**Hand-over after customer visit: heated wafer carrier for a CVD chamber**

The customer runs lamp-heated plasma CVD chambers and needs a susceptor with a built-in thermocouple. It carries one wafer, spreads the lamps' heat into it, and is the earthed lower electrode. They want about 300 a year, for new chambers and as spares. It is a premium product: reliability comes before price.

**Conditions**
- 400 °C at the wafer, about 5 mbar; TEOS, oxygen plasma and NF3 cleaning plasma.
- Lamps shine from below through a window.
- Earth current about 5 A at 13.56 MHz.

**What it must fit**
- Wafer 150 ±0.2 mm, 0.675 thick. The robot may set it down 0.8 mm off centre.
- Four lift pins on a 108 mm circle, needing 2.8 mm holes. Seen from the lamps, they stand at 101, 161, 281 and 341° anticlockwise from the line to the lift.
- Lift axis 133 mm from the wafer's axis. Its head is 18 mm across, with two M3 threads 13 mm apart, square to that line.
- The hollow lift shaft is the only way out to air: counterbore 7.6 mm, 46.4 deep from the head's face, then a sealing bore of 6.55, 4 long, then 6.0.
- M3 earth screw beside the lift head. On the air side, type K screw terminals and an M3 earth stud, 300 mm below the head's face and travelling with it.

**Targets**
- Inside 270 x 195 mm in plan; under 0.7 kg.
- No bare metal against the wafer.
- Wafer centre droops less than 0.1 mm under load.
- Temperature reading within 3 °C at 400 °C.
- Lift mounting and seal stay below 150 °C.
- Leak to air below 1e-8 mbar·l/s.
- Electrode's body to earth screw below 0.1 Ω.
- Signal lead withstands a 20 N pull.
- The wafer-facing part wears in the cleaning plasma. It must be renewable on a bench, with the pin holes back within 0.6 mm relative to the mounting.

---

## A hot plate hung from a cool lift

The lift stands 133 mm to one side, so the susceptor is a cantilever with 400 °C at one end and a rubber seal at the other. Plate, backing and wafer weigh about 5 N. I design for 12 N at the wafer's axis, to cover the lift's starts.

Growth matters more than weight. An aluminium plate of 87.5 mm radius grows 87.5 × 24e-6 × 380 = 0.8 mm. Alumina of that size grows 0.27 mm. No joint between them may resist this.

## A soft electrode on a stiff back

The electrode must conduct, spread heat and survive fluorine. Aluminium 6061 does all three, but is soft at 400 °C. A thick aluminium plate held at its centre would have nearly 80 mm of unsupported radius in which to creep. An all-ceramic plate would need a buried electrode.

I use a 4.5 mm aluminium plate lying on a 3.5 mm alumina disc, both 175 mm across. The disc carries; the plate conducts. A solid disc would block the lamps and add about 133 g, taking the 585 g assembly to 718 g, over the limit. So 62 lamp holes of 8, 13 and 16 mm open 40% of it. Webs between the round holes are at least 3 mm; beside the dowel slot they fall to 1.9 mm.

The pocket is 151 mm at the floor and 152.2 at the mouth, 0.6 deep, with a 45° wall that leads the wafer in. Hard anodising keeps bare metal off the wafer. The pin holes have rounded mouths against arcing.

## Fixed at the centre, free at the rim

Screws round the rim would fight the 0.5 mm difference in growth. Instead a 16.5 mm boss behind the plate passes through the disc and an alumina collar, and two shoulder screws draw it toward the arm's hub. A 2 mm dowel in a radial slot keeps the disc's holes in line and lets the plate slide.

Plain tight screws would load aluminium threads that creep. Each screw therefore stops on its shoulder and pulls through a coil spring: 77,000 × 0.9⁴ / (8 × 4.7³ × 3) = 20 N/mm, times 1.2 mm, gives 24 N. Over 4.2 mm of M2.5 thread that is under 1 MPa. The boss stays 0.4 mm clear of the hub, so the force always passes through disc and collar.

The 3.48 mm shanks also locate the plate, in a 3.5 mm hole and slot of the hub. A quarter-turn alumina cap closes the hub over the screws; a 6 N spring holds its ears in their seats.

## The arm as heat barrier

An aluminium arm of this section would carry roughly 170 × 57e-6 × 250 / 0.095 = 25 W into the mounting, and soften at the hub. Alumina, at about 20 W/m·K, carries 3 W; the earth tube inside the arm adds about 4 W.

The beam is an open channel, 12 mm wide with 2 mm walls, and the earth tube and probe run inside it. Its weakest section, 95 mm from the wafer's axis, has a modulus of about 56 mm³: 12 × 95 / 56 = 20 MPa, against a bending strength of about 300 for alumina.

The root hangs under the mount block in service, so its screws carry the load. Taking moments about the root's rear edge, each front M2.5 screw sees about 60 N. Conical washers keep the ceramic pressed while the aluminium grows. Two dowels locate the root.

## An earth path without a hot contact

A clamped strap on the boss would depend on contact pressure at 400 °C. I weld a 4 × 0.8 mm aluminium tube to the bare boss instead. It has 8 mm² of section and runs down the arm to the cool end. There a welded ferrule joins it to a 4.8 mm aluminium rope, which ends in a crimped lug for the earth screw.

The root's groove holds the tube on the block, so the rope's side pull stays off the hot weld. The groove has 0.4 mm of headroom, so the root screws never clamp the tube and it can grow lengthwise.

## Getting the signal out through a 6 mm bore

A bought type K probe, 1.5 mm in diameter, sits in a blind well with 1.4 mm of metal between it and the wafer pocket. A 6 N spring keeps it on the floor. The well is anodised, so the sheath is not a second earth path. An alumina tube keeps the sheath off the earth tube.

The sheath bends into a 316L post that plugs into the lift shaft. The probe's sealed transition is 4 mm across. A one-piece post with a bore to pass it would leave at most 0.35 mm of wall under the 4.7 mm O-ring groove. So the post is two lengths: the foot is welded to the sheath and leak-tested, then the head slides down the lead and is welded on. Its bore is 3.1 mm and the groove keeps 0.8 mm of wall.

The O-ring is squeezed (1.2 − 0.925) / 1.2 = 23%, slightly less once stretched. Nine bronze leaves earth the post in the shaft. Epoxy grips the lead at the post's end.

A miniature thermocouple plug will not pass a 6 mm bore, so the lead ends in open tails and a 5.5 mm ring terminal.

## Making 300 a year

- **Alumina:** disc and collar are pressed, arm and cap pressed isostatically. Disc, arm and cap are machined before firing. Seats and fitting holes are ground afterwards and the root holes diamond-drilled. This asks for inside radii, open channels and no threads.
- **Plate:** turned, milled and anodised, with the boss's top and screw holes masked.
- **Mount block:** milled from 6061, with cutter radii and through threads.
- **Post, hub screws, tip collar, ferrule:** turned. The lug is milled.
- **Insulating tube:** extruded and fired. The contact is cut from strip and folded. The earth tube is bent and flattened at one end.
- **Bought:** probe with lead, rope, springs, washers, dowels, root screws, set screw, O-ring, terminal and sleeves.

## Built face down

1. Lay the plate face down; add dowel, disc and collar.
2. Weld on the earth tube with its ferrule, rope and lug.
3. Build the probe separately: thread on foot and insulating tube, bend the sheath, add tip spring and collar, weld and test, add the head, seal and contact, pot the lead, then finish its end.
4. Set the probe in its well and lower the arm over it.
5. Fit hub springs, hub screws, cap spring and cap.
6. Press the dowels into the block, screw it to the root and lock the post.

## Check against the brief

- **Interfaces:** met cold, at nominal sizes. The post's shoulder stops 46.3 mm from the mounting pad, 0.1 short of the counterbore's end, so the post's length and the socket's depth must together hold 0.1 mm, less the counterbore's own tolerance, which I must get from the customer.
- **Wafer set-down:** met; 1.0 mm off centre with the largest wafer.
- **Plan and mass:** met; 245 × 175 mm and 585 g.
- **No bare metal at the wafer:** the anodic film covers it, but grows less than the aluminium and may craze at 400 °C; to be tested through heating and cleaning cycles.
- **Droop:** the arm alone bends under 0.05 mm, even with its weakest section throughout. The root joint depends on washer preload; to be tested.
- **Reading within 3 °C, mounting below 150 °C, leak rate:** to be tested. A class 2 type K probe may alone err by 0.0075 × 400 = 3 °C, so class 1 (1.6 °C) must be specified.
- **Cleaning plasmas:** the FKM O-ring's life in them isn't shown; if a trial finds it short, the ring needs a perfluorinated rubber.
- **Earth resistance:** the tube is about 1 mΩ when hot. At 13.56 MHz the current keeps to its outer 0.04 mm, which makes about 20 mΩ, and 5 A heats it by 0.5 W. Rope, welds and crimps are to be tested.
- **Lead pull:** 20 N over 85 mm² of jacket is 0.24 MPa; to be tested. It relies on the jacket being etched, and nothing else holds the lead.
- **Lead reach:** met; the tails reach about 340 mm below the head's face.
- **Renewal on a bench:** open. The new earth tube must be laser-welded; if the customer's bench can't do that, which is still to be asked, the joint must change.
- **Pin holes after a rebuild:** missed at worst. The plays at dowels and shanks allow about 0.45 mm either way, so up to 0.9 mm from one build to the next; the alignment to the pins must be checked each time. Before release, a bench jig must be added that holds the pin holes true to the mount block while the root screws are tightened, at the first build and at each renewal, and a heating test must show that root and hub then keep the pin holes within 0.6 mm, measured cold. The model does not yet include this jig.
- **Cost:** not costed.

Some trade-offs remain. Renewing the plate means cutting the earth tube, so the earth line is renewed too. The M3 clearance holes do not fix the arm's angle: 0.4 / 13 × 133 is 4 mm at the wafer's axis, so the fitter must align the plate to the pins before tightening. At 400 °C the pin holes also move out 0.5 mm. This stays open until the customer says whether the 108 mm circle applies hot; if so, the plate's holes must be drilled 0.5 mm further in. The lead is packed in bends of about 10 mm centreline radius, which must not be pulled tighter; that is 3.6 times its 2.8 mm diameter, and the cable's maker must still confirm it.

design.py (build123d, millimetres) builds the pieces and their assembly, and ends with product, the parts list, where each made piece names the folder of its shop programs. Its other words: bodies: what moves as one, the first standing still; joins: how the copies of a body hold; joints: a tree, each at 0 in the pose drawn; after: joints that move first; flexible: thin and springy; stops: copies that meet at the end of a range; springs: their two ends; cables: drawn only; order: each copy with the way it comes from, and how far; show: about six seconds of the product at work; stands: false if it is held, hung or bolted down; mounted: what a wall, door or bench holds; set: formed after fitting; along: threaded on before the wire is fixed; part_of: the larger machine; in_place: wound, tied or threaded where it sits; carries: the load of its use; yearly: how many are made in a year; spec: the ratings, loads, sizes and flows of such a product; turn: leaves its place by turning; harnesses: wires and cables with their ends, holds and runs, cut to length. Part 1 of 2:

FILE: design.py
"""150 mm CVD susceptor with thermocouple, lying wafer face down."""
from math import atan2, cos, degrees, pi, radians, sin, tan

from build123d import *


# Wafer plate
PLATE_D, PLATE_T, PLATE_EDGE_R = 175, 4.5, 1.5
POCKET_D, POCKET_DEPTH = 151, 0.6  # wafer pocket 151 at the floor; its 45 degree wall leads the wafer in
LIFT_D, LIFT_MOUTH_R = 2.8, 1  # holes for the chamber's four lift pins
BOSS_D, BOSS_TOP, BOSS_ROOT_R = 16.5, 12.3, 0.4
BOSS_SCREW_R, BOSS_SEAT, BOSS_TAP, BOSS_DRILL = 5.5, 1.5, 7.5, 8.4
WELL_D, WELL_FLOOR = 3.3, 2  # thermocouple well; its anodic film keeps the RF current off the sheath

# Backing disc and collar
DISC_T, DISC_EDGE_R = 3.5, 1
BOSS_PLAY, DISC_CHAMFER = 0.4, 0.5  # for the scatter of firing, the boss's growth at 400 C and its root
PATTERN_TURN = 11
DISC_HOLES = [  # diameter, radius of the ring, first angle, count
    (16, 21, 0, 6), (16, 36.5, 30, 6), (16, 42, 0, 6), (16, 72, 0, 12),
    (13, 56, 15, 12), (13, 75.5, 15, 12), (8, 57, 0, 6), (8, 57, 30, 2)]
LIFT_R, LIFT_ANGLES, LIFT_CLEAR_D = 54, (90, 150, 270, 330), 6.5
DOWEL_D, DOWEL_L, DOWEL_R, DOWEL_ANGLE = 2, 4, 48.7, 30  # keeps the disc's lift holes in line
DOWEL_HOLE_D, DOWEL_DEPTH, DOWEL_SLOT_L, DOWEL_SLOT_W = 2.1, 2.2, 4.6, 2.3  # the slot lets the plate grow
COLLAR_D, COLLAR_H = 19.7, 4
HUB_Z = PLATE_T + DISC_T + COLLAR_H

# Hub screws: their shoulders locate the plate in a hole and a slot of the arm
SHANK_D, SHANK_PLAY, SLOT_TRAVEL = 3.5, 0.02, 0.3
HEAD_D, HEAD_H, DRIVE_W, DRIVE_DEPTH = 5.6, 2, 0.8, 0.9
THREAD_L, RELIEF_D, RELIEF_L, VENT_D = 5.2, 1.9, 1, 0.8

# Coil springs, all fitted to one length
SPRING_L, SPRING_FREE_L = 6, 7.2
HUB_SPRING_D, HUB_WIRE = 5.6, 0.9  # 3 active coils, 24 N each: under 1 MPa on the hot aluminium threads
SMALL_SPRING_D, SMALL_WIRE, SMALL_SEAT_D = 3.1, 0.5, 3.4  # 7 active coils, 6 N: one on the thermocouple's tip, one under the cap

# Root screws, their spring washers, and the dowels that locate the arm on the block
SCREW_D, SCREW_PITCH, SCREW_L, SCREW_CLEAR_D = 2.5, 0.45, 8, 2.9
WASHER_D, WASHER_BORE, WASHER_T, COUNTERBORE_D = 4.8, 2.7, 0.45, 5.2
ROOT_DOWELS, ROOT_DOWEL_L, ROOT_DOWEL_PROUD = [(-108.2, -11.3), (-108.2, 11.3)], 6, 1.5
ROOT_SINK_D, DRILL_POINT = 4.3, 118  # the washer's rim bears on the ground ring round the drill's cone
DOWEL_OVERSIZE, ROOT_DOWEL_HOLE_D, ROOT_DOWEL_DEPTH = 0.01, 2.04, 2.4  # m6: tight in the block's reamed holes, free in the ceramic
DOWEL_VENT_D, DOWEL_STEP = 1.8, 4.4  # each dowel stands on the step where the reamed hole ends, over a vent
SET_SCREW_D, SET_SCREW_L = 3, 6

# Arm: heights from the hub's seat
HUB_W, HUB_H, HUB_R, CERAMIC_CHAMFER = 20, 16, 3, 0.4
BEAM_W, BEAM_TOP, BEAM_BLEND_R = 12, 14.2, 3
ROOT_SEAT, ROOT_TOP, ROOT_STEP_X, ROOT_STEP_L = 8, 15.4, -90, 2
BEAM_UNDERSIDE = [(0, 0.6), (-52, 0.6), (-54, 2.7), (-82, 2.7), (-97, ROOT_SEAT)]
ROOT_NECK_X, ROOT_SHOULDER_X, ROOT_END_X = -95, -100.5, -116.5
FORK_X, FORK_MOUTH, ROOT_CORNER_R, ROOT_PLAY = -108, 16, 1.5, 0.3
ROOT_HOLES = [(x, side * y) for x, y in ((-106.5, 7.5), (-112.5, 11)) for side in (-1, 1)]
ROOT_FLOOR = 3  # ceramic under each screw head
CHANNEL_W, CHANNEL_R, CHANNEL_STEPS = 8, 2, [(-2.8, 9.8), (-11, 12.3)]  # end and roof of each step; open toward the disc
GUIDE_X, GUIDE_PLAY = -100, 0.2  # the root holds the tube on the block, free only to grow 0.5 along it
GUIDE_HEADROOM = 0.4  # over the tube: the groove's roof stays as fired, while the seat is ground
PROBE_SLOT_W, PROBE_SLOT_TOP = 2, 7.5
RIB_L, RIB_H, RIB_PLAY = 2, 1.1, 0.6
RECESS_H = 0.7  # the boss stays clear of the hub, so that the plate bears on the disc, hot or cold
HUB_BORE_D, HUB_FLOOR, HUB_POCKET_D, HUB_SPRING_SEAT = 13, 3, 6, 9
BAYONET_Z, BAYONET_H, BAYONET_W, BAYONET_SEAT, BAYONET_TURN = 11, 2.1, 5.4, 0.5, 90

# Hub cap
CAP_D, CAP_T, CAP_PROUD, CAP_PLAY = 17, 1, 0.8, 0.4
CAP_SLOT_L, CAP_SLOT_W, CAP_SLOT_DEPTH = 12, 1.5, 1
CAP_EAR_D, CAP_EAR_T, CAP_PUSH = 4.8, 1.4, 1

# Mount block: from the post's axis and the block's flat side
POST_X, BLOCK_Z = -133, 12.5
BLOCK_FRONT, BLOCK_FRONT_W, BLOCK_CORNER, BLOCK_TIP = 29.5, 31.5, (-1.5, 23), -24.5
BLOCK_CORNER_R, BLOCK_TIP_R = 5, 1
BLOCK_H, PAD_H, LEDGE_H, SOCKET_FLOOR = 12.7, 11.2, 9, 2
SEAT_H = HUB_Z + ROOT_SEAT - BLOCK_Z
WALL_T, RIM_T, WALL_END, TRAY_R = 2.6, 1.5, 0.5, 4
PAD_BACK = -14
PAD_W, PAD_SLOT_W, SOCKET_D = 18, 4, 7.5  # the lift's head, 18 across, stands on the pad inside the rope's loop
MOUNT_D, MOUNT_HOLES = 3.4, [(0, -6.5), (0, 6.5)]  # two M3 bolts draw the pad onto the lift's head
SIDE_HOLE_X, SIDE_HOLE_Z, SIDE_SINK_D = 13.7, 10, 3.2  # tapped M2.5
LOCK_Z, LOCK_ANGLE, LOCK_CLEAR_D, LOCK_CLEAR_L = 4.5, 135, 3.4, 6.5  # set screw of the post

# Post: the foot holds the sheath, the head plugs into the lift shaft
POST_D, PLUG_D, NOSE_D = 7.5, 5.4, 5
PEG_D, PEG_L = SOCKET_D - 0.05, 9.5
FOOT_Z, SEAM_Z, SHOULDER_Z, POST_TOP = BLOCK_Z + SOCKET_FLOOR, 47, 70, 94.5
SPIGOT_D, SPIGOT_L, SPIGOT_ROOM, SPIGOT_PLAY = 5.5, 3.5, 4, 0.02  # keeps the post true in the lift shaft's counterbore of 7.6
NIB_D, NIB_L = 2.6, 1.5  # thin lip for the sheath's weld
FOOT_BORE_D, FOOT_BORE_L, FOOT_SLOT_W, FOOT_SLOT_L = 3.3, 28, 2.5, 13
HEAD_ROOM_D, HEAD_ROOM_TOP, HEAD_BORE_D = 5, 68.2, 3.1  # for the thermocouple's transition and its lead
CUP_D, CUP_L = 3.8, 8  # filled with epoxy round the lead
WAIST_D, WAIST_Z, WAIST_L = 4.75, 75.2, 10
POST_CHAMFER = 0.3
ORING_BORE, ORING_CORD = 4.5, 1.2
GLAND_D, GLAND_W = 4.7, 1.6  # the ring is squeezed 22% by the lift shaft's bore of 6.55
POTTING_CONE = 1.7
POTTING_LIP = 0.35  # the pour ends level

# Spring contact: nine leaves on a folded band; their tips lie free in the waist
CONTACT_T, CONTACT_SIDES, CONTACT_FOLD_R, CONTACT_SEAM = 0.15, 10, 0.4, -27
BAND_H, LEAF_W, LEAF_ROOT, LEAF_TIP, LEAF_FLAT = 1.5, 1.1, 0.4, 0.7, 0.3
LEAF_ANGLE, LEAF_HEEL_R, LEAF_BOW_R = 18, 0.6, 10  # each leaf gives 0.15 to 0.2 in the lift shaft's bore of 6

# Thermocouple, bought with its lead spliced and sealed in a transition; tip collar and insulating tube
SHEATH_D, SHEATH_HOLE_D, SHEATH_BEND_R, TIP_D, TIP_L = 1.5, 1.55, 4, 3.1, 6
PROBE_KNEE_Z, PROBE_Y, PROBE_Z, PROBE_RUN = 17.6, 2.3, 22.3, (-20, -108)
TRANSITION_D, TRANSITION_L, TRANSITION_Z = 4, 14, 54
INSULATOR_D, INSULATOR_BORE, INSULATOR_L, INSULATOR_X = 3, 1.7, 75, -98.5

# RF return
TUBE_D, TUBE_WALL, TUBE_BEND_R = 4, 0.8, 12
TUBE_START, TUBE_FLAT_L = -3.8, 6
TUBE_VENT, TUBE_VENT_D = 13.5, 1.2
TUBE_Y, TUBE_KNEES = -1.8, (-24, -96, -113)
TUBE_TAIL, TUBE_YAW, TUBE_RISE = 11.5, 40, 16
FERRULE_D, FERRULE_L = 6, 6.5
STEM_D, STEM_L = 2.3, 3  # of the ferrule, in the tube
ROPE_D, ROPE_STRANDS, ROPE_LAY = 4.8, 6, 30
CRIMP_D, CRIMP_L, CRIMP_DRILL, CRIMP_LEAD = 4.1, 5, 5, 0.3  # the barrels are drilled 5 and crimped down on the rope
ROPE_LOOP = [(-133, -15, 30), (-140.5, -11, 30.3), (-145.3, -3, 29.3), (-149.5, 9, 27), (-150.5, 23, 24), (-147.5, 38, 22.5)]
LUG_H, LUG_W, LUG_T, LUG_BARREL, LUG_R = 28, 12.5, 2.5, 6.5, 1.6
LUG_FOOT_END, LUG_FOOT_Z, LUG_FOOT_T, LUG_HOLE_D, LUG_HOLE_X = 23.5, 1.8, 2.8, 3.4, 19.5
LUG_HEEL_X, LUG_HEEL_Z = 9, 7  # the foot runs on behind the web
LUG_AT, LUG_YAW, LUG_LEAN, LUG_TIP = (-129.3, 37.5), 28, 25, 2.5  # it hangs loose until it is bolted to the chamber

LEAD_D, DRAIN_D, SIGNAL_AMPS = 2.8, 0.9, 0.001
LEAD_L, TAIL_L, DRAIN_L = 251, 24, 63  # from the potting to the jacket's end, and on from there
LEAD_BEND_R, LEAD_BEND, LEAD_YAW = 10, 95, 145
LEAD_LOOP = [(-152.5, 8, 102.5), (-158.5, 0, 95.5), (-152.5, -10.5, 88.5), (-143, -15.5, 82), (-112.5, -22, 55.5), (-69, -22.5, 27), (-29, -17.5, 18)]
PLUS_TAIL = [(19.5, -8.7, 17.7), (24.5, -7, 17.2), (29, -4.5, 14.7), (33.5, -1, 10.7)]
MINUS_TAIL = [(19, -8.8, 16.3), (24.5, -7.5, 14.7), (30, -5.5, 12.5), (34.5, -3.3, 9.3)]
DRAIN_TAIL = [(19.5, -9.7, 16.5), (23, -10.3, 14.4), (27.5, -12, 12.8), (36, -15, 13.4), (47.5, -19.5, 12.6), (55, -23, 10.6)]
MARKER_D, MARKER_BEND_R = 3.6, 15
MARKER_PATH = [(-12, -14.5, 18), (7.5, -12.3, 19.2), (19.3, -9, 17)]
MARKER_LAP = 6  # the sleeve reaches past the cut ends of jacket and screen
RING_D, RING_BORE, RING_T, RING_NECK = 5.5, 3.2, 0.6, 3.5  # for an M3 stud; it passes the lift shaft's bore of 6
BARREL_D, BARREL_L = 2.4, 5
SHRINK_D, SHRINK_L, SHRINK_TAIL_D, SHRINK_TAIL_L = 3.2, 6, 2, 11
RING_AT, RING_YAW, RING_ROLL = (81, -26.5), -7, 45

UP = (Align.CENTER, Align.CENTER, Align.MIN)
DOWN = (Align.CENTER, Align.CENTER, Align.MAX)


def polar(r, angle):
    return r * cos(radians(angle)), r * sin(radians(angle))


def mirrored(half):
    """A closed outline from its half on the +y side."""
    return half + [(x, -y) for x, y in reversed(half) if y]


def corners_at(sketch, *places):
    """The corners of a sketch at these places and at their mirror images."""
    return [v for v in sketch.vertices() if any(abs(v.X - x) + abs(abs(v.Y) - y) < 0.01 for x, y in places)]


def block_side(x, inset=0):
    """Half width of the block's tapered side at x, or of a line inset from it."""
    return BLOCK_FRONT_W / 2 + (BLOCK_FRONT - x) * tan(radians(BLOCK_TAPER)) - inset / cos(radians(BLOCK_TAPER))


def block_corner(side_inset, back_inset):
    """Where the tapered side meets the 45 degree back, each inset."""
    back = -BLOCK_TIP - back_inset * 2 ** 0.5
    x = (block_side(0, side_inset) - back) / (1 + tan(radians(BLOCK_TAPER)))
    return x, x + back


BLOCK_TAPER = degrees(atan2(BLOCK_CORNER[1] - BLOCK_FRONT_W / 2, BLOCK_FRONT - BLOCK_CORNER[0]))
LIFT_HOLES = [polar(LIFT_R, PATTERN_TURN + angle) for angle in LIFT_ANGLES]
DOWEL_AT = polar(DOWEL_R, PATTERN_TURN + DOWEL_ANGLE)
HUB_SCREWS = [(0, -BOSS_SCREW_R), (0, BOSS_SCREW_R)]
SHANK_L = HUB_Z + HUB_FLOOR + SPRING_L - BOSS_TOP + BOSS_SEAT
CAP_Z = HUB_H + CAP_PROUD - CAP_T
CAP_REACH = CAP_Z - BAYONET_Z - BAYONET_H - BAYONET_SEAT + CAP_EAR_T
SEAT_HOLES = [(x - POST_X, y) for x, y in ROOT_HOLES]
SEAT_DOWELS = [(x - POST_X, y) for x, y in ROOT_DOWELS]
SIDE_HOLES = [Plane((SIDE_HOLE_X, side * block_side(SIDE_HOLE_X), SIDE_HOLE_Z), z_dir=(*polar(1, side * (90 - BLOCK_TAPER)), 0)) for side in (-1, 1)]
LOCK_DEPTH = -BLOCK_TIP / 2 ** 0.5
LOCK_HOLE = Plane((*polar(LOCK_DEPTH, LOCK_ANGLE), LOCK_Z), z_dir=(*polar(1, LOCK_ANGLE), 0))
FUNNEL_L = HEAD_ROOM_D / 2 / tan(radians(DRILL_POINT / 2))  # a cone in the post's head guides the lead into its bore
TUBE_WAY = Vector(*polar(cos(radians(TUBE_RISE)), 180 + TUBE_YAW), sin(radians(TUBE_RISE)))
TUBE_PATH = [Vector(x, 0, BOSS_TOP + TUBE_D / 2) for x in (TUBE_START, TUBE_KNEES[0])] + [Vector(x, TUBE_Y, HUB_Z + ROOT_SEAT + TUBE_D / 2) for x in TUBE_KNEES[1:]]
TUBE_PATH.append(TUBE_PATH[-1] + TUBE_WAY * TUBE_TAIL)
FERRULE_PLACE = Plane(TUBE_PATH[-1], z_dir=TUBE_WAY)
LUG_PLACE = Plane(Pos(*LUG_AT, LUG_T * sin(radians(LUG_LEAN))) * Rot(Z=LUG_YAW) * Rot(X=-LUG_LEAN) * Rot(Y=-LUG_TIP))
LUG_MOUTH = (0, LUG_BARREL / 2, LUG_H - LUG_BARREL / 2)
RING_Z = PLATE_T + DISC_T + RING_D / 2 * sin(radians(RING_ROLL)) + RING_T / 2 * cos(radians(RING_ROLL))
RING_PLACE = Plane(Pos(*RING_AT, RING_Z) * Rot(Z=RING_YAW) * Rot(X=RING_ROLL))


def make_plate():
    with BuildPart() as plate:
        Cylinder(PLATE_D / 2, PLATE_T, align=UP)
        fillet(plate.edges().sort_by(Axis.Z)[0], PLATE_EDGE_R)
        Cone(POCKET_D / 2 + POCKET_DEPTH, POCKET_D / 2, POCKET_DEPTH, align=UP, mode=Mode.SUBTRACT)
        with Locations(*LIFT_HOLES):
            Cylinder(LIFT_D / 2, PLATE_T, align=UP, mode=Mode.SUBTRACT)
        # Rounded mouths keep the plasma from arcing
        fillet(plate.edges(Select.LAST).filter_by(GeomType.CIRCLE), LIFT_MOUTH_R)
        with Locations((*DOWEL_AT, PLATE_T)):
            Hole(DOWEL_HOLE_D / 2, DOWEL_DEPTH)
        with Locations((0, 0, PLATE_T)):
            Cylinder(BOSS_D / 2, BOSS_TOP - PLATE_T, align=UP)
        fillet(plate.edges(Select.LAST).filter_by(GeomType.CIRCLE).sort_by(Axis.Z)[0], BOSS_ROOT_R)
        with Locations((0, 0, BOSS_TOP)):
            Hole(WELL_D / 2, BOSS_TOP - WELL_FLOOR)
            with Locations(*HUB_SCREWS):
                Hole((SCREW_D - SCREW_PITCH) / 2, BOSS_DRILL)
                CounterBoreHole(SCREW_D / 2, SHANK_D / 2, BOSS_SEAT, BOSS_TAP)
    return plate.part


def make_disc(stock=0):
    """Lamp light passes the holes; the webs carry the hot plate. stock: left on both faces for grinding."""
    with BuildPart() as disc:
        with Locations((0, 0, -stock)):
            Cylinder(PLATE_D / 2, DISC_T + 2 * stock, align=UP)
        fillet(disc.edges().sort_by(Axis.Z)[-1], DISC_EDGE_R)
        Hole((BOSS_D + BOSS_PLAY) / 2)
        chamfer(disc.edges(Select.LAST).sort_by(Axis.Z)[0], DISC_CHAMFER + stock)
        with BuildSketch():
            for d, r, first, count in DISC_HOLES:
                with PolarLocations(r, count, PATTERN_TURN + first):
                    Circle(d / 2)
            with Locations(*LIFT_HOLES):
                Circle(LIFT_CLEAR_D / 2)
        extrude(amount=2 * DISC_T, both=True, mode=Mode.SUBTRACT)
        with BuildSketch(), Locations(DOWEL_AT):
            SlotOverall(DOWEL_SLOT_L, DOWEL_SLOT_W, rotation=PATTERN_TURN + DOWEL_ANGLE)
        extrude(amount=DOWEL_DEPTH, both=True, mode=Mode.SUBTRACT)
    return disc.part


def make_ring(outside, bore, length):
    with BuildPart() as ring:
        Cylinder(outside / 2, length, align=UP)
        Hole(bore / 2)
    return ring.part


def make_collar(stock=0):
    return Pos(Z=-stock) * make_ring(COLLAR_D, BOSS_D + BOSS_PLAY, COLLAR_H + 2 * stock)


def hole_and_slot(places, d):
    """Locates on two pins, and lets the aluminium between them grow."""
    with BuildSketch(mode=Mode.PRIVATE) as pair:
        with Locations(places[0]):
            Circle(d / 2)
        with Locations(places[1]):
            SlotCenterToCenter(SLOT_TRAVEL, d, rotation=90)
    return pair.sketch


def make_arm(stock=0):
    """Origin: the middle of the hub's seat. stock: as fired, before seats and fitting holes are ground and the root is drilled."""
    shoulder, prong = [(x, block_side(x - POST_X, WALL_T + ROOT_PLAY)) for x in (ROOT_SHOULDER_X, ROOT_END_X)]
    neck, mouth = (ROOT_NECK_X, BEAM_W / 2), (ROOT_END_X, FORK_MOUTH / 2)
    with BuildPart() as arm:
        # Beam and forked root: plan, then side view
        with BuildSketch() as plan:
            Polygon(*mirrored([(0, BEAM_W / 2), neck, shoulder, prong, mouth, (FORK_X, CHANNEL_W / 2 - 0.5)]), align=None)
            RectangleRounded(HUB_W, HUB_W, HUB_R)
            fillet(corners_at(plan, shoulder, prong, mouth), ROOT_CORNER_R)
            offset(amount=BEAM_BLEND_R)  # out and in again: a blend in every inside corner
            offset(amount=-BEAM_BLEND_R)
        extrude(amount=HUB_H)
        with BuildSketch(Plane.XZ):
            heel_x = BEAM_UNDERSIDE[-1][0]
            Polygon((HUB_W, BEAM_UNDERSIDE[0][1]), *BEAM_UNDERSIDE[:-1], (heel_x, ROOT_SEAT - stock), (ROOT_END_X, ROOT_SEAT - stock), (ROOT_END_X, ROOT_TOP),
                    (ROOT_STEP_X, ROOT_TOP), (ROOT_STEP_X + ROOT_STEP_L, BEAM_TOP), (HUB_W, BEAM_TOP), align=None)
        extrude(amount=HUB_W, both=True, mode=Mode.INTERSECT)
        top_edges = arm.edges().filter_by_position(Axis.Z, BEAM_TOP - 0.01, ROOT_TOP + 0.01)
        chamfer([edge for edge in top_edges if abs(edge.length - BEAM_W) > 0.01], CERAMIC_CHAMFER)
        with BuildSketch(Plane.XY.offset(-stock)):
            RectangleRounded(HUB_W, HUB_W, HUB_R)
        extrude(amount=HUB_H + stock)
        chamfer(arm.edges().group_by(Axis.Z)[-1], CERAMIC_CHAMFER)
        Cylinder((BOSS_D + BOSS_PLAY) / 2, 2 * RECESS_H, mode=Mode.SUBTRACT)
        # Channel for tube and probe; in the root each has a groove of its own
        for end, roof in CHANNEL_STEPS:
            with BuildSketch(), Locations((end, 0)):
                RectangleRounded(end - GUIDE_X, CHANNEL_W, CHANNEL_R, align=(Align.MAX, Align.CENTER))
            extrude(amount=roof, both=True, mode=Mode.SUBTRACT)
        with BuildSketch(Plane.YZ.offset(ROOT_END_X)):
            for y, z, width in ((TUBE_Y, TUBE_PATH[2].Z + GUIDE_HEADROOM - GUIDE_PLAY / 2, TUBE_D + GUIDE_PLAY), (PROBE_Y, PROBE_Z, PROBE_SLOT_W)):
                with Locations((y, 0)):
                    SlotCenterToCenter(2 * (z - HUB_Z), width, rotation=90)
        extrude(amount=GUIDE_X + CHANNEL_R - ROOT_END_X, mode=Mode.SUBTRACT)
        # A rib under the roof keeps the insulating tube in its place
        with Locations((INSULATOR_X + INSULATOR_L + RIB_PLAY, CHANNEL_W / 2, CHANNEL_STEPS[-1][1])):
            Box(RIB_L, INSULATOR_D, RIB_H, align=(Align.MIN, Align.MAX, Align.MAX))
        # Seat of the tip's spring, slotted for the sheath
        Cylinder(SMALL_SEAT_D / 2, WELL_FLOOR + TIP_L + SPRING_L - HUB_Z, align=UP, mode=Mode.SUBTRACT)
        with BuildSketch():
            SlotArc(Edge.make_line((0, 0), Vector(PROBE_RUN[0], PROBE_Y).normalized() * BOSS_SCREW_R), PROBE_SLOT_W)
        extrude(amount=PROBE_SLOT_TOP, mode=Mode.SUBTRACT)
        # Room for the cap and its spring, and two screw pockets that also let its ears in
        with Locations((0, 0, HUB_H)):
            CounterBoreHole(HUB_BORE_D / 2, (CAP_D + CAP_PLAY) / 2, HUB_H - CAP_Z + CAP_PUSH, HUB_H - BAYONET_Z)
            Hole(SMALL_SEAT_D / 2, HUB_H - HUB_SPRING_SEAT)
            with Locations(*HUB_SCREWS):
                Hole(HUB_POCKET_D / 2, HUB_H - HUB_FLOOR)
        with BuildSketch():
            add(hole_and_slot(HUB_SCREWS, SHANK_D - 2 * stock))
        extrude(amount=HUB_FLOOR, both=True, mode=Mode.SUBTRACT)
        # Bayonet: the spring presses the cap's ears into the two seats
        with BuildSketch(Plane.XY.offset(BAYONET_Z)):
            for start in (90, 270):
                SlotArc(CenterArc((0, 0), BOSS_SCREW_R, start, BAYONET_TURN, mode=Mode.PRIVATE), BAYONET_W)
        extrude(amount=BAYONET_H, mode=Mode.SUBTRACT)
        with Locations((0, 0, BAYONET_Z)), PolarLocations(BOSS_SCREW_R, 2):
            Cylinder((CAP_EAR_D + CAP_PLAY) / 2, BAYONET_H + BAYONET_SEAT, align=UP, mode=Mode.SUBTRACT)
        if not stock:
            with Locations(*[(x, y, ROOT_TOP) for x, y in ROOT_HOLES]):
                Hole(COUNTERBORE_D / 2, ROOT_TOP - ROOT_SEAT - ROOT_FLOOR)
            with Locations(*[(x, y, ROOT_SEAT + ROOT_FLOOR) for x, y in ROOT_HOLES]):
                CounterSinkHole(SCREW_CLEAR_D / 2, ROOT_SINK_D / 2, counter_sink_angle=DRILL_POINT)
            with BuildSketch(Plane.XY.offset(ROOT_SEAT)):
                add(hole_and_slot(ROOT_DOWELS, ROOT_DOWEL_HOLE_D))
            extrude(amount=ROOT_DOWEL_DEPTH, mode=Mode.SUBTRACT)
    return arm.part


def make_cap():
    with BuildPart() as cap:
        Cylinder(CAP_D / 2, CAP_T, align=UP)
        chamfer(cap.edges().sort_by(Axis.Z)[-1], CERAMIC_CHAMFER)
        Cylinder((HUB_BORE_D - CAP_PLAY) / 2, CAP_REACH, align=DOWN)
        with Locations((0, 0, -CAP_REACH)), PolarLocations(BOSS_SCREW_R, 2):
            Cylinder(CAP_EAR_D / 2, CAP_EAR_T, align=UP)
        with Locations((0, 0, HUB_SPRING_SEAT + SPRING_L - CAP_Z)):
            Cylinder(SMALL_SEAT_D / 2, CAP_REACH, align=DOWN, mode=Mode.SUBTRACT)
        with BuildSketch(Plane.XY.offset(CAP_T)):
            SlotOverall(CAP_SLOT_L, CAP_SLOT_W)
        extrude(amount=-CAP_SLOT_DEPTH, mode=Mode.SUBTRACT)
    return cap.part


def make_hub_screw():
    """Origin: the shoulder, which seats in the boss and sets the spring's length. The vent lets out the gas under the tip."""
    with BuildPart() as screw:
        Cylinder(SCREW_D / 2, THREAD_L, align=DOWN)
        chamfer(screw.edges().sort_by(Axis.Z)[0], POST_CHAMFER)
        Cylinder(SCREW_D / 2, RELIEF_L, align=DOWN, mode=Mode.SUBTRACT)
        Cylinder(RELIEF_D / 2, RELIEF_L, align=DOWN)
        Cylinder((SHANK_D - SHANK_PLAY) / 2, SHANK_L, align=UP)
        with Locations((0, 0, SHANK_L)):
            Cylinder(HEAD_D / 2, HEAD_H, align=UP)
        with Locations((0, 0, SHANK_L + HEAD_H)):
            Box(2 * HEAD_D, DRIVE_W, DRIVE_DEPTH, align=DOWN, mode=Mode.SUBTRACT)
        Hole(VENT_D / 2)
    return screw.part


def make_spring(outside, wire):
    return make_ring(outside, outside - 2 * wire, SPRING_L)


def block_outline():
    with BuildSketch() as outline:
        Polygon(*mirrored([(BLOCK_FRONT, BLOCK_FRONT_W / 2), BLOCK_CORNER, (BLOCK_TIP, 0)]), align=None)
        fillet(corners_at(outline, BLOCK_CORNER), BLOCK_CORNER_R)
        fillet(corners_at(outline, (BLOCK_TIP, 0)), BLOCK_TIP_R)
    return outline.sketch


def block_tray():
    """The pocket that seats the arm's root; it runs out at the front, and two horns reach round the pad to the rim."""
    front, corner, rim = BLOCK_FRONT + 8, block_corner(WALL_T, RIM_T), LOCK_DEPTH - RIM_T
    with BuildSketch() as tray:
        Polygon(*mirrored([(front, block_side(front, WALL_T)), corner, polar(rim, 135), (0, 0)]), align=None)
        fillet(corners_at(tray, corner), TRAY_R)
        Circle(PAD_W / 2, mode=Mode.SUBTRACT)
        with Locations(*[polar((rim + PAD_W / 2) / 2, side * 135) for side in (-1, 1)]):
            Circle((rim - PAD_W / 2) / 2)
    return tray.sketch


def make_block():
    with BuildPart() as block:
        with BuildSketch():
            add(block_outline())
        extrude(amount=BLOCK_H)
        # Behind the side walls only the pad, which sits on the lift's head, stands above the ledge
        with BuildSketch(Plane.XY.offset(LEDGE_H)):
            with Locations((WALL_END, 0)):
                Rectangle(60, 60, align=(Align.MAX, Align.CENTER))
            with Locations((PAD_BACK, 0)):
                Rectangle(60, PAD_W, align=(Align.MIN, Align.CENTER), mode=Mode.SUBTRACT)
        extrude(amount=BLOCK_H, mode=Mode.SUBTRACT)
        with Locations((PAD_W, 0, PAD_H)):
            Box(60, PAD_W, BLOCK_H, align=(Align.MAX, Align.CENTER, Align.MIN), mode=Mode.SUBTRACT)
        with BuildSketch(Plane.XY.offset(SEAT_H)):
            add(block_tray())
        extrude(amount=BLOCK_H, mode=Mode.SUBTRACT)
        with Locations((0, 0, SEAT_H)):
            Box(PAD_W, PAD_SLOT_W, BLOCK_H, align=(Align.MIN, Align.CENTER, Align.MIN), mode=Mode.SUBTRACT)
        with Locations((0, 0, PAD_H)):
            Hole(SOCKET_D / 2, PAD_H - SOCKET_FLOOR)
        with Locations(*MOUNT_HOLES):
            Hole(MOUNT_D / 2)
        with Locations(*SEAT_HOLES):
            Hole(SCREW_D / 2)
        with Locations(*[(x, y, SEAT_H) for x, y in SEAT_DOWELS]):
            CounterBoreHole(DOWEL_VENT_D / 2, DOWEL_D / 2, DOWEL_STEP)
        for face in SIDE_HOLES:
            with Locations(face):
                CounterSinkHole(SCREW_D / 2, SIDE_SINK_D / 2, WALL_T + 1, 90)
        with Locations(LOCK_HOLE):
            CounterBoreHole(SET_SCREW_D / 2, LOCK_CLEAR_D / 2, LOCK_CLEAR_L, LOCK_DEPTH)
    return block.part


def make_post_foot():
    """The sheath comes in through the slot and is welded in the nib."""
    length = SEAM_Z - FOOT_Z
    with BuildPart() as foot:
        Cylinder(PEG_D / 2, PEG_L, align=UP)
        with Locations((0, 0, PEG_L)):
            Cylinder(POST_D / 2, length - PEG_L, align=UP)
        chamfer(foot.edges().sort_by(Axis.Z)[0], POST_CHAMFER)
        chamfer(foot.edges().sort_by(Axis.Z)[-1], POST_CHAMFER / 2)
        Cylinder((SPIGOT_D - SPIGOT_PLAY) / 2, length + SPIGOT_L, align=UP)
        Cylinder(NIB_D / 2, length + SPIGOT_L + NIB_L, align=UP)
        Hole(SHEATH_HOLE_D / 2)
        Cylinder(FOOT_BORE_D / 2, FOOT_BORE_L, align=UP, mode=Mode.SUBTRACT)
        with Locations((0, 0, FOOT_BORE_L)):
            Cone(FOOT_BORE_D / 2, 0, FOOT_BORE_D / 2 * tan(radians(20)), align=UP, mode=Mode.SUBTRACT)
        with BuildSketch(Plane.YZ):
            SlotOverall(2 * FOOT_SLOT_L, FOOT_SLOT_W, rotation=90)
        extrude(amount=POST_D, mode=Mode.SUBTRACT)
    return foot.part


def make_post_head():
    with BuildPart() as head:
        for d, low, high in ((POST_D, SEAM_Z, SHOULDER_Z), (GLAND_D, SHOULDER_Z, SHOULDER_Z + GLAND_W), (PLUG_D, SHOULDER_Z + GLAND_W, WAIST_Z),
                             (WAIST_D, WAIST_Z, WAIST_Z + WAIST_L), (NOSE_D, WAIST_Z + WAIST_L, POST_TOP)):
            with Locations((0, 0, low - SEAM_Z)):
                Cylinder(d / 2, high - low, align=UP)
        chamfer(head.edges().sort_by(Axis.Z)[0], POST_CHAMFER / 2)
        chamfer(head.edges().sort_by(Axis.Z)[-1], POST_CHAMFER)
        Hole(HEAD_BORE_D / 2)
        Cylinder(SPIGOT_D / 2, SPIGOT_ROOM, align=UP, mode=Mode.SUBTRACT)
        Cylinder(HEAD_ROOM_D / 2, HEAD_ROOM_TOP - SEAM_Z, align=UP, mode=Mode.SUBTRACT)
        with Locations((0, 0, HEAD_ROOM_TOP - SEAM_Z)):
            Cone(HEAD_ROOM_D / 2, 0, FUNNEL_L, align=UP, mode=Mode.SUBTRACT)
        with Locations((0, 0, POST_TOP - SEAM_Z)):
            Hole(CUP_D / 2, CUP_L)
    return head.part


def make_contact():
    """Origin: the top of the band; the open seam faces -x."""
    step, inner = 360 / CONTACT_SIDES, WAIST_D / 2
    facets = [step * (k + 1) - 180 for k in range(CONTACT_SIDES - 1)]
    with BuildPart() as contact:
        with BuildSketch():
            RegularPolygon(inner + CONTACT_T, CONTACT_SIDES, major_radius=False, rotation=step / 2)
            with BuildSketch(mode=Mode.PRIVATE) as bore:
                RegularPolygon(inner, CONTACT_SIDES, major_radius=False, rotation=step / 2)
                fillet(bore.vertices(), CONTACT_FOLD_R)
            fillet(vertices(), CONTACT_FOLD_R + CONTACT_T)
            add(bore.sketch, mode=Mode.SUBTRACT)
            cut = [Vector(r, LEAF_W / 2).rotate(Axis.Z, facets[-1]) for r in (inner - 0.5, inner + 1)]
            Polygon(*mirrored([(p.X, p.Y) for p in cut]), align=None, mode=Mode.SUBTRACT)
        extrude(amount=-BAND_H)
        with BuildPart(mode=Mode.PRIVATE) as leaf:
            with BuildSketch(Plane.XZ):
                with BuildLine():
                    run = Line((inner + CONTACT_T / 2, -BAND_H), (inner + CONTACT_T / 2, -BAND_H - LEAF_ROOT))
                    for r, turn, flat in ((LEAF_HEEL_R, 1, LEAF_FLAT), (LEAF_BOW_R, -2, LEAF_FLAT), (LEAF_HEEL_R, 1, LEAF_TIP)):
                        bend = JernArc(run @ 1, run % 1, r + CONTACT_T / 2, turn * LEAF_ANGLE)
                        run = Line(bend @ 1, bend @ 1 + (bend % 1) * flat)
                trace(line_width=CONTACT_T)
            extrude(amount=LEAF_W / 2, both=True)
        with Locations(*[Rot(Z=angle) for angle in facets]):
            add(leaf.part)
    return contact.part


def make_potting():
    """Strain relief: it grips the lead where it leaves the post, so that no pull reaches the transition."""
    with BuildPart() as potting:
        Cylinder(CUP_D / 2, CUP_L, align=DOWN)
        Cone(NOSE_D / 2 - POST_CHAMFER, LEAD_D / 2 + POTTING_LIP, POTTING_CONE, align=UP)
        Hole(LEAD_D / 2)
    return potting.part


def make_probe():
    """In the product's frame."""
    with BuildPart() as probe:
        with BuildLine():
            FilletPolyline((0, 0, WELL_FLOOR), (0, 0, PROBE_KNEE_Z), *[(x, PROBE_Y, PROBE_Z) for x in PROBE_RUN], (POST_X, 0, PROBE_Z), (POST_X, 0, TRANSITION_Z), radius=SHEATH_BEND_R)
        with BuildSketch(Plane.XY.offset(WELL_FLOOR)):
            Circle(SHEATH_D / 2)
        sweep()
        with Locations((POST_X, 0, TRANSITION_Z)):
            Cylinder(TRANSITION_D / 2, TRANSITION_L, align=UP)
    return probe.part


def make_tip():
    return make_ring(TIP_D, SHEATH_HOLE_D, TIP_L)


def make_insulator(stock=0):
    return Pos(Z=-stock) * make_ring(INSULATOR_D, INSULATOR_BORE, INSULATOR_L + 2 * stock)


def make_tube():
    """In the product's frame. Its flattened end is welded to the plate's bare boss."""
    start, flat_w = TUBE_PATH[0], pi * (TUBE_D - TUBE_WALL) / 2 + TUBE_WALL
    flat_end = Plane(start - Vector(TUBE_FLAT_L, 0, TUBE_D / 2 - TUBE_WALL), x_dir=(0, 1, 0), z_dir=(-1, 0, 0))
    round_end = Plane(start - Vector(TUBE_FLAT_L + 1.2 * TUBE_D, 0, 0), x_dir=(0, 1, 0), z_dir=(-1, 0, 0))
    with BuildPart() as tube:
        with BuildLine():
            FilletPolyline(round_end.origin, *TUBE_PATH[1:], radius=TUBE_BEND_R)
        with BuildSketch(round_end):
            Circle(TUBE_D / 2)
            Circle(TUBE_D / 2 - TUBE_WALL, mode=Mode.SUBTRACT)
        sweep()
        with BuildSketch(flat_end):
            SlotOverall(flat_w, 2 * TUBE_WALL)
        with BuildSketch(round_end):
            Circle(TUBE_D / 2)
        loft()
        with BuildSketch(flat_end):
            SlotOverall(flat_w, 2 * TUBE_WALL)
        extrude(amount=-TUBE_FLAT_L)
        with Locations(start - Vector(TUBE_VENT, 0, 0)):
            Hole(TUBE_VENT_D / 2)
    return tube.part


def make_ferrule(outside=FERRULE_D, bore=CRIMP_D):
    """Welded on the tube and crimped on the rope. Origin: the tube's end."""
    with BuildPart() as ferrule:
        Cylinder(outside / 2, FERRULE_L, align=UP)
        Cylinder(STEM_D / 2, STEM_L, align=DOWN)
        with Locations((0, 0, FERRULE_L)):
            CounterSinkHole(bore / 2, bore / 2 + CRIMP_LEAD, CRIMP_L, 90)
    return ferrule.part


def make_rope():
    """In the product's frame: six laid strands, pressed round in each crimp."""
    ends = [FERRULE_PLACE.offset(FERRULE_L), Plane(LUG_PLACE.from_local_coords(LUG_MOUTH), z_dir=LUG_PLACE.x_dir)]
    path = Spline(ends[0].origin, *ROPE_LOOP, ends[1].origin, tangents=[end.z_dir for end in ends], tangent_scalars=(1, 1))
    count, step = round(path.length / 2), 360 / ROPE_STRANDS
    with BuildPart() as rope:
        for k in range(count + 1):
            along = path % (k / count)
            lay = 360 * path.length / ROPE_LAY * k / count
            with BuildSketch(Plane(path @ (k / count), x_dir=Vector(0, 0, 1).cross(along), z_dir=along)):
                with BuildLine():
                    for a in [lay + n * step for n in range(ROPE_STRANDS)]:
                        ThreePointArc(polar(0.36 * ROPE_D, a), polar(ROPE_D / 2, a + step / 2), polar(0.36 * ROPE_D, a + step))
                make_face()
        loft()
        for end, align in zip(ends, (DOWN, UP)):
            with Locations(end):
                Cylinder(CRIMP_D / 2, CRIMP_L, align=align)
    return rope.part


def lug_outline(swell=0):
    """swell: what the barrel is higher on each side before it is crimped."""
    foot_top = LUG_FOOT_Z + LUG_FOOT_T
    inside = [(LUG_W, foot_top), (LUG_BARREL, LUG_H - LUG_BARREL - swell)]
    with BuildSketch() as outline:
        Polygon((0, 0), (LUG_W, 0), (LUG_W, LUG_FOOT_Z), (LUG_FOOT_END, LUG_FOOT_Z), (LUG_FOOT_END, foot_top), inside[0],
                (LUG_W, LUG_H / 2), inside[1], (LUG_BARREL, LUG_H + swell), (0, LUG_H + swell), align=None)
        fillet(corners_at(outline, *inside, (LUG_W, LUG_FOOT_Z)), LUG_R)
    return outline.sketch


def make_lug(swell=0, bore=CRIMP_D):
    """A crimp barrel and a bolting foot on one web."""
    with BuildPart() as lug:
        with BuildSketch(Plane.XZ):
            add(lug_outline(swell))
        extrude(amount=-LUG_BARREL)
        with BuildSketch(Plane.XZ.offset(-LUG_T)):
            Rectangle(LUG_FOOT_END, LUG_H - LUG_BARREL - swell, align=Align.MIN)
            with Locations((LUG_HEEL_X, LUG_FOOT_Z)):
                Rectangle(LUG_FOOT_END, LUG_HEEL_Z - LUG_FOOT_Z, align=Align.MIN, mode=Mode.SUBTRACT)
        extrude(amount=-LUG_BARREL, mode=Mode.SUBTRACT)
        with Locations(Plane(LUG_MOUTH, z_dir=(-1, 0, 0))):
            CounterSinkHole(bore / 2, bore / 2 + CRIMP_LEAD, counter_sink_angle=90)
        with Locations((LUG_HOLE_X, LUG_BARREL / 2)):
            Hole(LUG_HOLE_D / 2)
    return lug.part


def marker_line():
    with BuildLine(mode=Mode.PRIVATE) as line:
        FilletPolyline(*MARKER_PATH, radius=MARKER_BEND_R)
    return line.wire()


def make_marker():
    path = marker_line()
    with BuildPart() as marker:
        with BuildSketch(Plane(path @ 0, z_dir=path % 0)):
            Circle(MARKER_D / 2)
            Circle(LEAD_D / 2, mode=Mode.SUBTRACT)
        sweep(path=path)
    return marker.part


def make_terminal():
    with BuildPart() as terminal:
        with BuildSketch():
            Circle(RING_D / 2)
            Rectangle(RING_NECK, BARREL_D, align=(Align.MAX, Align.CENTER))
            Circle(RING_BORE / 2, mode=Mode.SUBTRACT)
        extrude(amount=RING_T / 2, both=True)
        with Locations(Plane.YZ.offset(-RING_NECK)):
            Cylinder(BARREL_D / 2, BARREL_L, align=DOWN)
        with Locations(Plane.YZ.offset(-RING_NECK - 1)):
            Cylinder(DRAIN_D / 2, BARREL_L, align=DOWN, mode=Mode.SUBTRACT)
    return terminal.part


def make_shrink():
    with BuildPart() as shrink:
        with Locations(Plane.YZ.offset(-RING_NECK)):
            Cylinder(SHRINK_D / 2, SHRINK_L, align=DOWN)
            chamfer(shrink.edges().sort_by(Axis.X)[0], 0.55)
            Cylinder(SHRINK_TAIL_D / 2, SHRINK_L + SHRINK_TAIL_L, align=DOWN)
            Cylinder(BARREL_D / 2, BARREL_L, align=DOWN, mode=Mode.SUBTRACT)
            Hole(DRAIN_D / 2)
    return shrink.part


def hex_socket(across, depth, top):
    with BuildPart() as socket:
        with BuildSketch(Plane.XY.offset(top)):
            RegularPolygon(across / 2, 6, major_radius=False)
        extrude(amount=-depth)
    return socket.part


def make_screw():
    with BuildPart() as screw:
        Cylinder(2.25, SCREW_D, align=UP)
        chamfer(screw.edges().sort_by(Axis.Z)[-1], 0.2)
        Cylinder(SCREW_D / 2, SCREW_L, align=DOWN)
        add(hex_socket(2, 1.4, SCREW_D), mode=Mode.SUBTRACT)
    return screw.part


def make_set_screw():
    with BuildPart() as screw:
        Cylinder(SET_SCREW_D / 2, SET_SCREW_L, align=DOWN)
        chamfer(screw.edges().sort_by(Axis.Z)[0], 0.35)
        add(hex_socket(1.5, 2, 0), mode=Mode.SUBTRACT)
    return screw.part


def make_dowel(length):
    with BuildPart() as dowel:
        Cylinder((DOWEL_D + DOWEL_OVERSIZE) / 2, length, align=UP)
        chamfer(dowel.edges().filter_by(GeomType.CIRCLE), 0.2)
    return dowel.part


def make_oring():
    with BuildPart() as oring:
        Torus((ORING_BORE + ORING_CORD) / 2, ORING_CORD / 2)
    return oring.part

if __name__ == "__main__":
    screw, washer, hub_screw = make_screw(), make_ring(WASHER_D, WASHER_BORE, WASHER_T), make_hub_screw()
    hub_spring, small_spring = make_spring(HUB_SPRING_D, HUB_WIRE), make_spring(SMALL_SPRING_D, SMALL_WIRE)
    root_seats = [Pos(x, y, HUB_Z + ROOT_SEAT + ROOT_FLOOR) for x, y in ROOT_HOLES]
    on_block = Pos(POST_X, 0, BLOCK_Z)
    assembly = Compound(children=[
        Location() * make_plate(),  # Wafer plate-1
        Pos(*DOWEL_AT, PLATE_T - DOWEL_DEPTH) * make_dowel(DOWEL_L),  # Disc dowel-1
        Pos(Z=PLATE_T) * make_disc(),  # Backing disc-1
        Pos(Z=PLATE_T + DISC_T) * make_collar(),  # Collar-1
        Pos(Z=HUB_Z) * make_arm(),  # Arm-1
        *[Pos(x, y, HUB_Z + HUB_FLOOR) * hub_spring for x, y in HUB_SCREWS],  # Hub spring
        *[Pos(x, y, BOSS_TOP - BOSS_SEAT) * hub_screw for x, y in HUB_SCREWS],  # Hub screw
        Pos(Z=HUB_Z + HUB_SPRING_SEAT) * small_spring,  # Cap spring-1
        Pos(Z=HUB_Z + CAP_Z) * make_cap(),  # Hub cap-1
        on_block * make_block(),  # Mount block-1
        *[Pos(x, y, HUB_Z + ROOT_SEAT + ROOT_DOWEL_PROUD - ROOT_DOWEL_L) * make_dowel(ROOT_DOWEL_L) for x, y in ROOT_DOWELS],  # Root dowel
        *[seat * washer for seat in root_seats],  # Spring washer
        *[seat * Pos(Z=WASHER_T) * screw for seat in root_seats],  # Root screw
        on_block * LOCK_HOLE.offset(PEG_D / 2 + SET_SCREW_L - LOCK_DEPTH).location * make_set_screw(),  # Set screw-1
        Location() * make_probe(),  # Thermocouple-1
        Pos(Z=WELL_FLOOR) * make_tip(),  # Tip collar-1
        Pos(Z=WELL_FLOOR + TIP_L) * small_spring,  # Tip spring-1
        Pos(INSULATOR_X, PROBE_Y, PROBE_Z) * Rot(Y=90) * make_insulator(),  # Insulating tube-1
        Pos(POST_X, 0, FOOT_Z) * make_post_foot(),  # Post foot-1
        Pos(POST_X, 0, SEAM_Z) * make_post_head(),  # Post head-1
        Pos(POST_X, 0, SHOULDER_Z + ORING_CORD / 2) * make_oring(),  # O-ring-1
        Pos(POST_X, 0, WAIST_Z + WAIST_L) * Rot(Z=CONTACT_SEAM + 180) * make_contact(),  # Spring contact-1
        Pos(POST_X, 0, POST_TOP) * make_potting(),  # Potting-1
        Location() * make_tube(),  # Grounding tube-1
        FERRULE_PLACE.location * make_ferrule(),  # Ferrule-1
        Location() * make_rope(),  # Ground rope-1
        LUG_PLACE.location * make_lug(),  # Ground lug-1
        Location() * make_marker(),  # Marker sleeve-1
        RING_PLACE.location * make_terminal(),  # Ring terminal-1
        RING_PLACE.location * make_shrink(),  # Terminal sleeve-1
    ])


def points_on(*lines, step=2):
    """Points along lines that follow each other, for a wire that is dressed by hand."""
    return [line @ (k / count) for line in lines for count in [round(line.length / step)] for k in range(count)]


MARKER_LINE = marker_line()
STRIP_SHARE = 1 - MARKER_LAP / MARKER_LINE.length
STRIP_AT, STRIP_WAY = MARKER_LINE @ STRIP_SHARE, MARKER_LINE % STRIP_SHARE
LEAD_Z, GRIP_Z = TRANSITION_Z + TRANSITION_L, POST_TOP - CUP_L / 2
LEAD_ARC = Pos(POST_X, 0, POST_TOP + POTTING_CONE) * Rot(Z=LEAD_YAW) * Rot(X=90) * JernArc((0, 0), (0, 1), LEAD_BEND_R, -LEAD_BEND)
LEAD_LINE = Spline(LEAD_ARC @ 1, *LEAD_LOOP, MARKER_LINE @ 0, tangents=(LEAD_ARC % 1, MARKER_LINE % 0), tangent_scalars=(1, 1))
PLUS_LINE, MINUS_LINE = [Spline(STRIP_AT, *tail, tangents=(STRIP_WAY, Vector(tail[-1]) - Vector(tail[-2]))) for tail in (PLUS_TAIL, MINUS_TAIL)]
SLEEVE_LINE = RING_PLACE * Line((-RING_NECK - SHRINK_L - SHRINK_TAIL_L, 0), (-RING_NECK - BARREL_L, 0))
DRAIN_LINE = Spline(STRIP_AT, *DRAIN_TAIL, SLEEVE_LINE @ 0, tangents=(STRIP_WAY, SLEEVE_LINE % 0), tangent_scalars=(1, 1))
CAP_TURN = [at + way * int(degrees((room - CAP_EAR_D) / 2 / BOSS_SCREW_R)) for at, way, room in ((0, -1, BAYONET_W), (BAYONET_TURN, 1, HUB_POCKET_D))]
ALUMINA = {"material": "ceramic Al2O3", "finish": "#e8dfb8 ceramic"}
HUB_SPRING, SMALL_SPRING = [{"bought": f"compression spring {wire} x {d} x {SPRING_FREE_L}, {coils} active coils, ground ends", "material": "nickel alloy 718", "finish": "nickel"}
                            for wire, d, coils in ((HUB_WIRE, HUB_SPRING_D, 3), (SMALL_WIRE, SMALL_SPRING_D, 7))]
TOP = {"from": [0, 0, 1], "travel": 30}

product = {
    "name": "150 mm CVD susceptor with thermocouple",
    "yearly": 300,
    "part_of": "lamp-heated plasma CVD chamber",
    "pieces": {
        "Wafer plate": {"folder": "plate", "material": "aluminium 6061-T6", "finish": "#6f6a5c anodised aluminium"},  # the pocket is also blasted matt
        "Backing disc": {"folder": "disc", **ALUMINA},
        "Collar": {"folder": "collar", **ALUMINA},
        "Arm": {"folder": "arm", **ALUMINA},
        "Hub cap": {"folder": "cap", **ALUMINA},
        "Insulating tube": {"folder": "insulator", **ALUMINA},
        "Mount block": {"folder": "block", "material": "aluminium 6061-T6", "finish": "aluminium"},
        "Post foot": {"folder": "post_foot", "material": "stainless steel 316L", "finish": "stainless steel"},
        "Post head": {"folder": "post_head", "material": "stainless steel 316L", "finish": "stainless steel"},
        "Tip collar": {"folder": "tip", "material": "nickel alloy 625", "finish": "nickel"},
        "Hub screw": {"folder": "hub_screw", "material": "nickel alloy C-22", "finish": "nickel",
                      "threads": [{"male": True, "d": SCREW_D, "pitch": SCREW_PITCH, "from": [0, 0, -RELIEF_L], "to": [0, 0, -THREAD_L]}]},
        "Spring contact": {"folder": "contact", "material": "phosphor bronze", "finish": "bronze", "flexible": True},  # it has a flash of gold
        "Potting": {"folder": "potting", "material": "cast epoxy", "finish": "#6b2c16 plastic"},
        "Grounding tube": {"folder": "tube", "material": "aluminium 6061-T4", "finish": "aluminium"},
        "Ferrule": {"folder": "ferrule", "material": "aluminium 6061-T4", "finish": "aluminium", "set": True},
        "Ground lug": {"folder": "lug", "material": "aluminium 6061-T4", "finish": "aluminium", "set": True},
        "Ground rope": {"bought": "stranded aluminium cable 4.8", "material": "aluminium 1350", "finish": "aluminium"},
        "Thermocouple": {"bought": "type K mineral-insulated thermocouple 1.5, insulated junction, sealed transition 4 x 14, screened FEP lead 350 long", "material": "nickel alloy 625", "finish": "stainless steel"},
        "Hub spring": HUB_SPRING,
        "Tip spring": SMALL_SPRING,
        "Cap spring": SMALL_SPRING,
        "Root screw": {"bought": "ISO4762 M2.5x8", "material": "nickel alloy C-22"},
        "Spring washer": {"bought": "conical spring washer 2.7 x 4.8 x 0.45", "material": "nickel alloy 718", "finish": "stainless steel"},
        "Disc dowel": {"bought": "ISO2338 2x4", "material": "stainless steel 316"},
        "Root dowel": {"bought": "ISO2338 2x6", "material": "stainless steel 316"},
        "Set screw": {"bought": "ISO4026 M3x6", "material": "stainless steel 316"},
        "O-ring": {"bought": "ORING 4.5x1.2", "material": "rubber FKM", "finish": "black rubber"},
        "Marker sleeve": {"bought": "heat-shrink marker sleeve 4.8", "material": "PVDF", "finish": "white plastic"},
        "Ring terminal": {"bought": "crimp ring terminal M3, 0.1 to 0.5 mm2", "material": "copper", "finish": "tin"},
        "Terminal sleeve": {"bought": "heat-shrink sleeve 3.2, ratio 4:1", "material": "polyolefin", "finish": "#1c6b2a plastic"},
    },
    "bodies": {"frame": ["Mount block-1"], "cap": ["Hub cap-1"]},
    "joins": [
        # Pulsed laser welds without filler; the post's two are helium tested, each before the next piece goes on
        ["Tip collar-1", "Thermocouple-1", "weld"],
        ["Post foot-1", "Thermocouple-1", "weld"],
        ["Post head-1", "Post foot-1", "weld"],
        # Laser welds with 4047 wire, beads under 1 mm: the RF return has no clamped contact that runs hot
        ["Grounding tube-1", "Wafer plate-1", "weld"],
        ["Ferrule-1", "Grounding tube-1", "weld"],
        *[[f"Root dowel-{n}", "Mount block-1", "press"] for n in (1, 2)],
        ["Potting-1", "Post head-1", "glue"],  # epoxy for 200 C; the lead's FEP jacket is etched where it is potted
        ["Spring contact-1", "Post head-1", "snap"],
        ["Ground rope-1", "Ferrule-1", "crimp"],
        ["Ground rope-1", "Ground lug-1", "crimp"],
    ],
    # A bayonet: the cap is pushed in off its seats and given a quarter turn, where its spring lifts it out
    "joints": [{"name": "cap", "type": "turn-slide", "on": "frame", "moves": "cap", "at": [0, 0, HUB_Z + HUB_H], "axis": [0, 0, -1],
                "range": {"slide": [0, CAP_PUSH], "turn": CAP_TURN}, "after": {"cap.slide": CAP_PUSH}}],
    "stops": [{"joint": joint, "at": at, "between": ["Hub cap-1", "Arm-1"]} for joint, ends in (("cap.slide", (0, CAP_PUSH)), ("cap.turn", CAP_TURN)) for at in ends],
    "springs": [{"copy": "Cap spring-1", "from": ["frame", [0, 0, HUB_Z + HUB_SPRING_SEAT]], "to": ["cap", [0, 0, HUB_Z + HUB_SPRING_SEAT + SPRING_L]]}],
    # The RF return is bare metal, and stands among the pieces: plate, tube, ferrule, rope, lug
    "harnesses": [{
        "name": "Thermocouple lead", "after": "Thermocouple-1",
        "ends": {
            # The screen ends insulated in the transition: only the ring earths it, so it forms no loop with the sheath
            "probe": {"on": "Thermocouple-1", "by": "lead", "at": [POST_X, 0, LEAD_Z], "out": [0, 0, 1]},
            "strip": {"by": "strip", "at": STRIP_AT, "along": STRIP_WAY},
            # No plug passes the lift shaft: plus and minus go into the chamber's type K screw terminals
            "plus": {"by": "open", "at": PLUS_LINE @ 1, "out": -(PLUS_LINE % 1)},
            "minus": {"by": "open", "at": MINUS_LINE @ 1, "out": -(MINUS_LINE % 1)},
            "earth": {"on": "Ring terminal-1", "drawn": "Ring terminal-1", "by": "ring M3", "at": SLEEVE_LINE @ 1, "out": -RING_PLACE.x_dir,
                      "after": "Ring terminal-1", "fitted_in_place": True}},
        "holds": {"potting": {"by": "Potting-1", "at": [POST_X, 0, GRIP_Z], "along": [0, 0, 1], "after": "Potting-1"}},
        "runs": [["probe", GRIP_Z - LEAD_Z, "potting"],
                 {"via": ["potting", LEAD_L, *points_on(LEAD_ARC, LEAD_LINE, MARKER_LINE.trim(0, STRIP_SHARE)), "strip"], "dressed": True},
                 {"via": ["strip", TAIL_L, *points_on(PLUS_LINE)[1:], "plus"], "dressed": True, "cover": "yellow shrink"},
                 {"via": ["strip", TAIL_L, *points_on(MINUS_LINE)[1:], "minus"], "dressed": True, "cover": "red shrink"},
                 {"via": ["strip", DRAIN_L, *points_on(DRAIN_LINE, SLEEVE_LINE)[1:], "earth"], "dressed": True}],
        "cables": [{"kind": "2xAWG24 screened FEP type K extension cable, brown", "d": LEAD_D, "from": "probe", "to": "strip",
                    "cores": [["TC+", "1", "1", "yellow", SIGNAL_AMPS], ["TC-", "2", "2", "red", SIGNAL_AMPS], ["SCREEN", "3", "3", "green 0.13 mm2", SIGNAL_AMPS]]}],
        # The tails are the cable's own cores and its sleeved drain wire, with no joint
        "wires": [["TC+", "strip.1", "plus.1", "AWG24 FEP type KP yellow", SIGNAL_AMPS],
                  ["TC-", "strip.2", "minus.1", "AWG24 FEP type KN red", SIGNAL_AMPS],
                  ["SCREEN", "strip.3", "earth.1", "AWG26 PTFE green", SIGNAL_AMPS]],
    }],
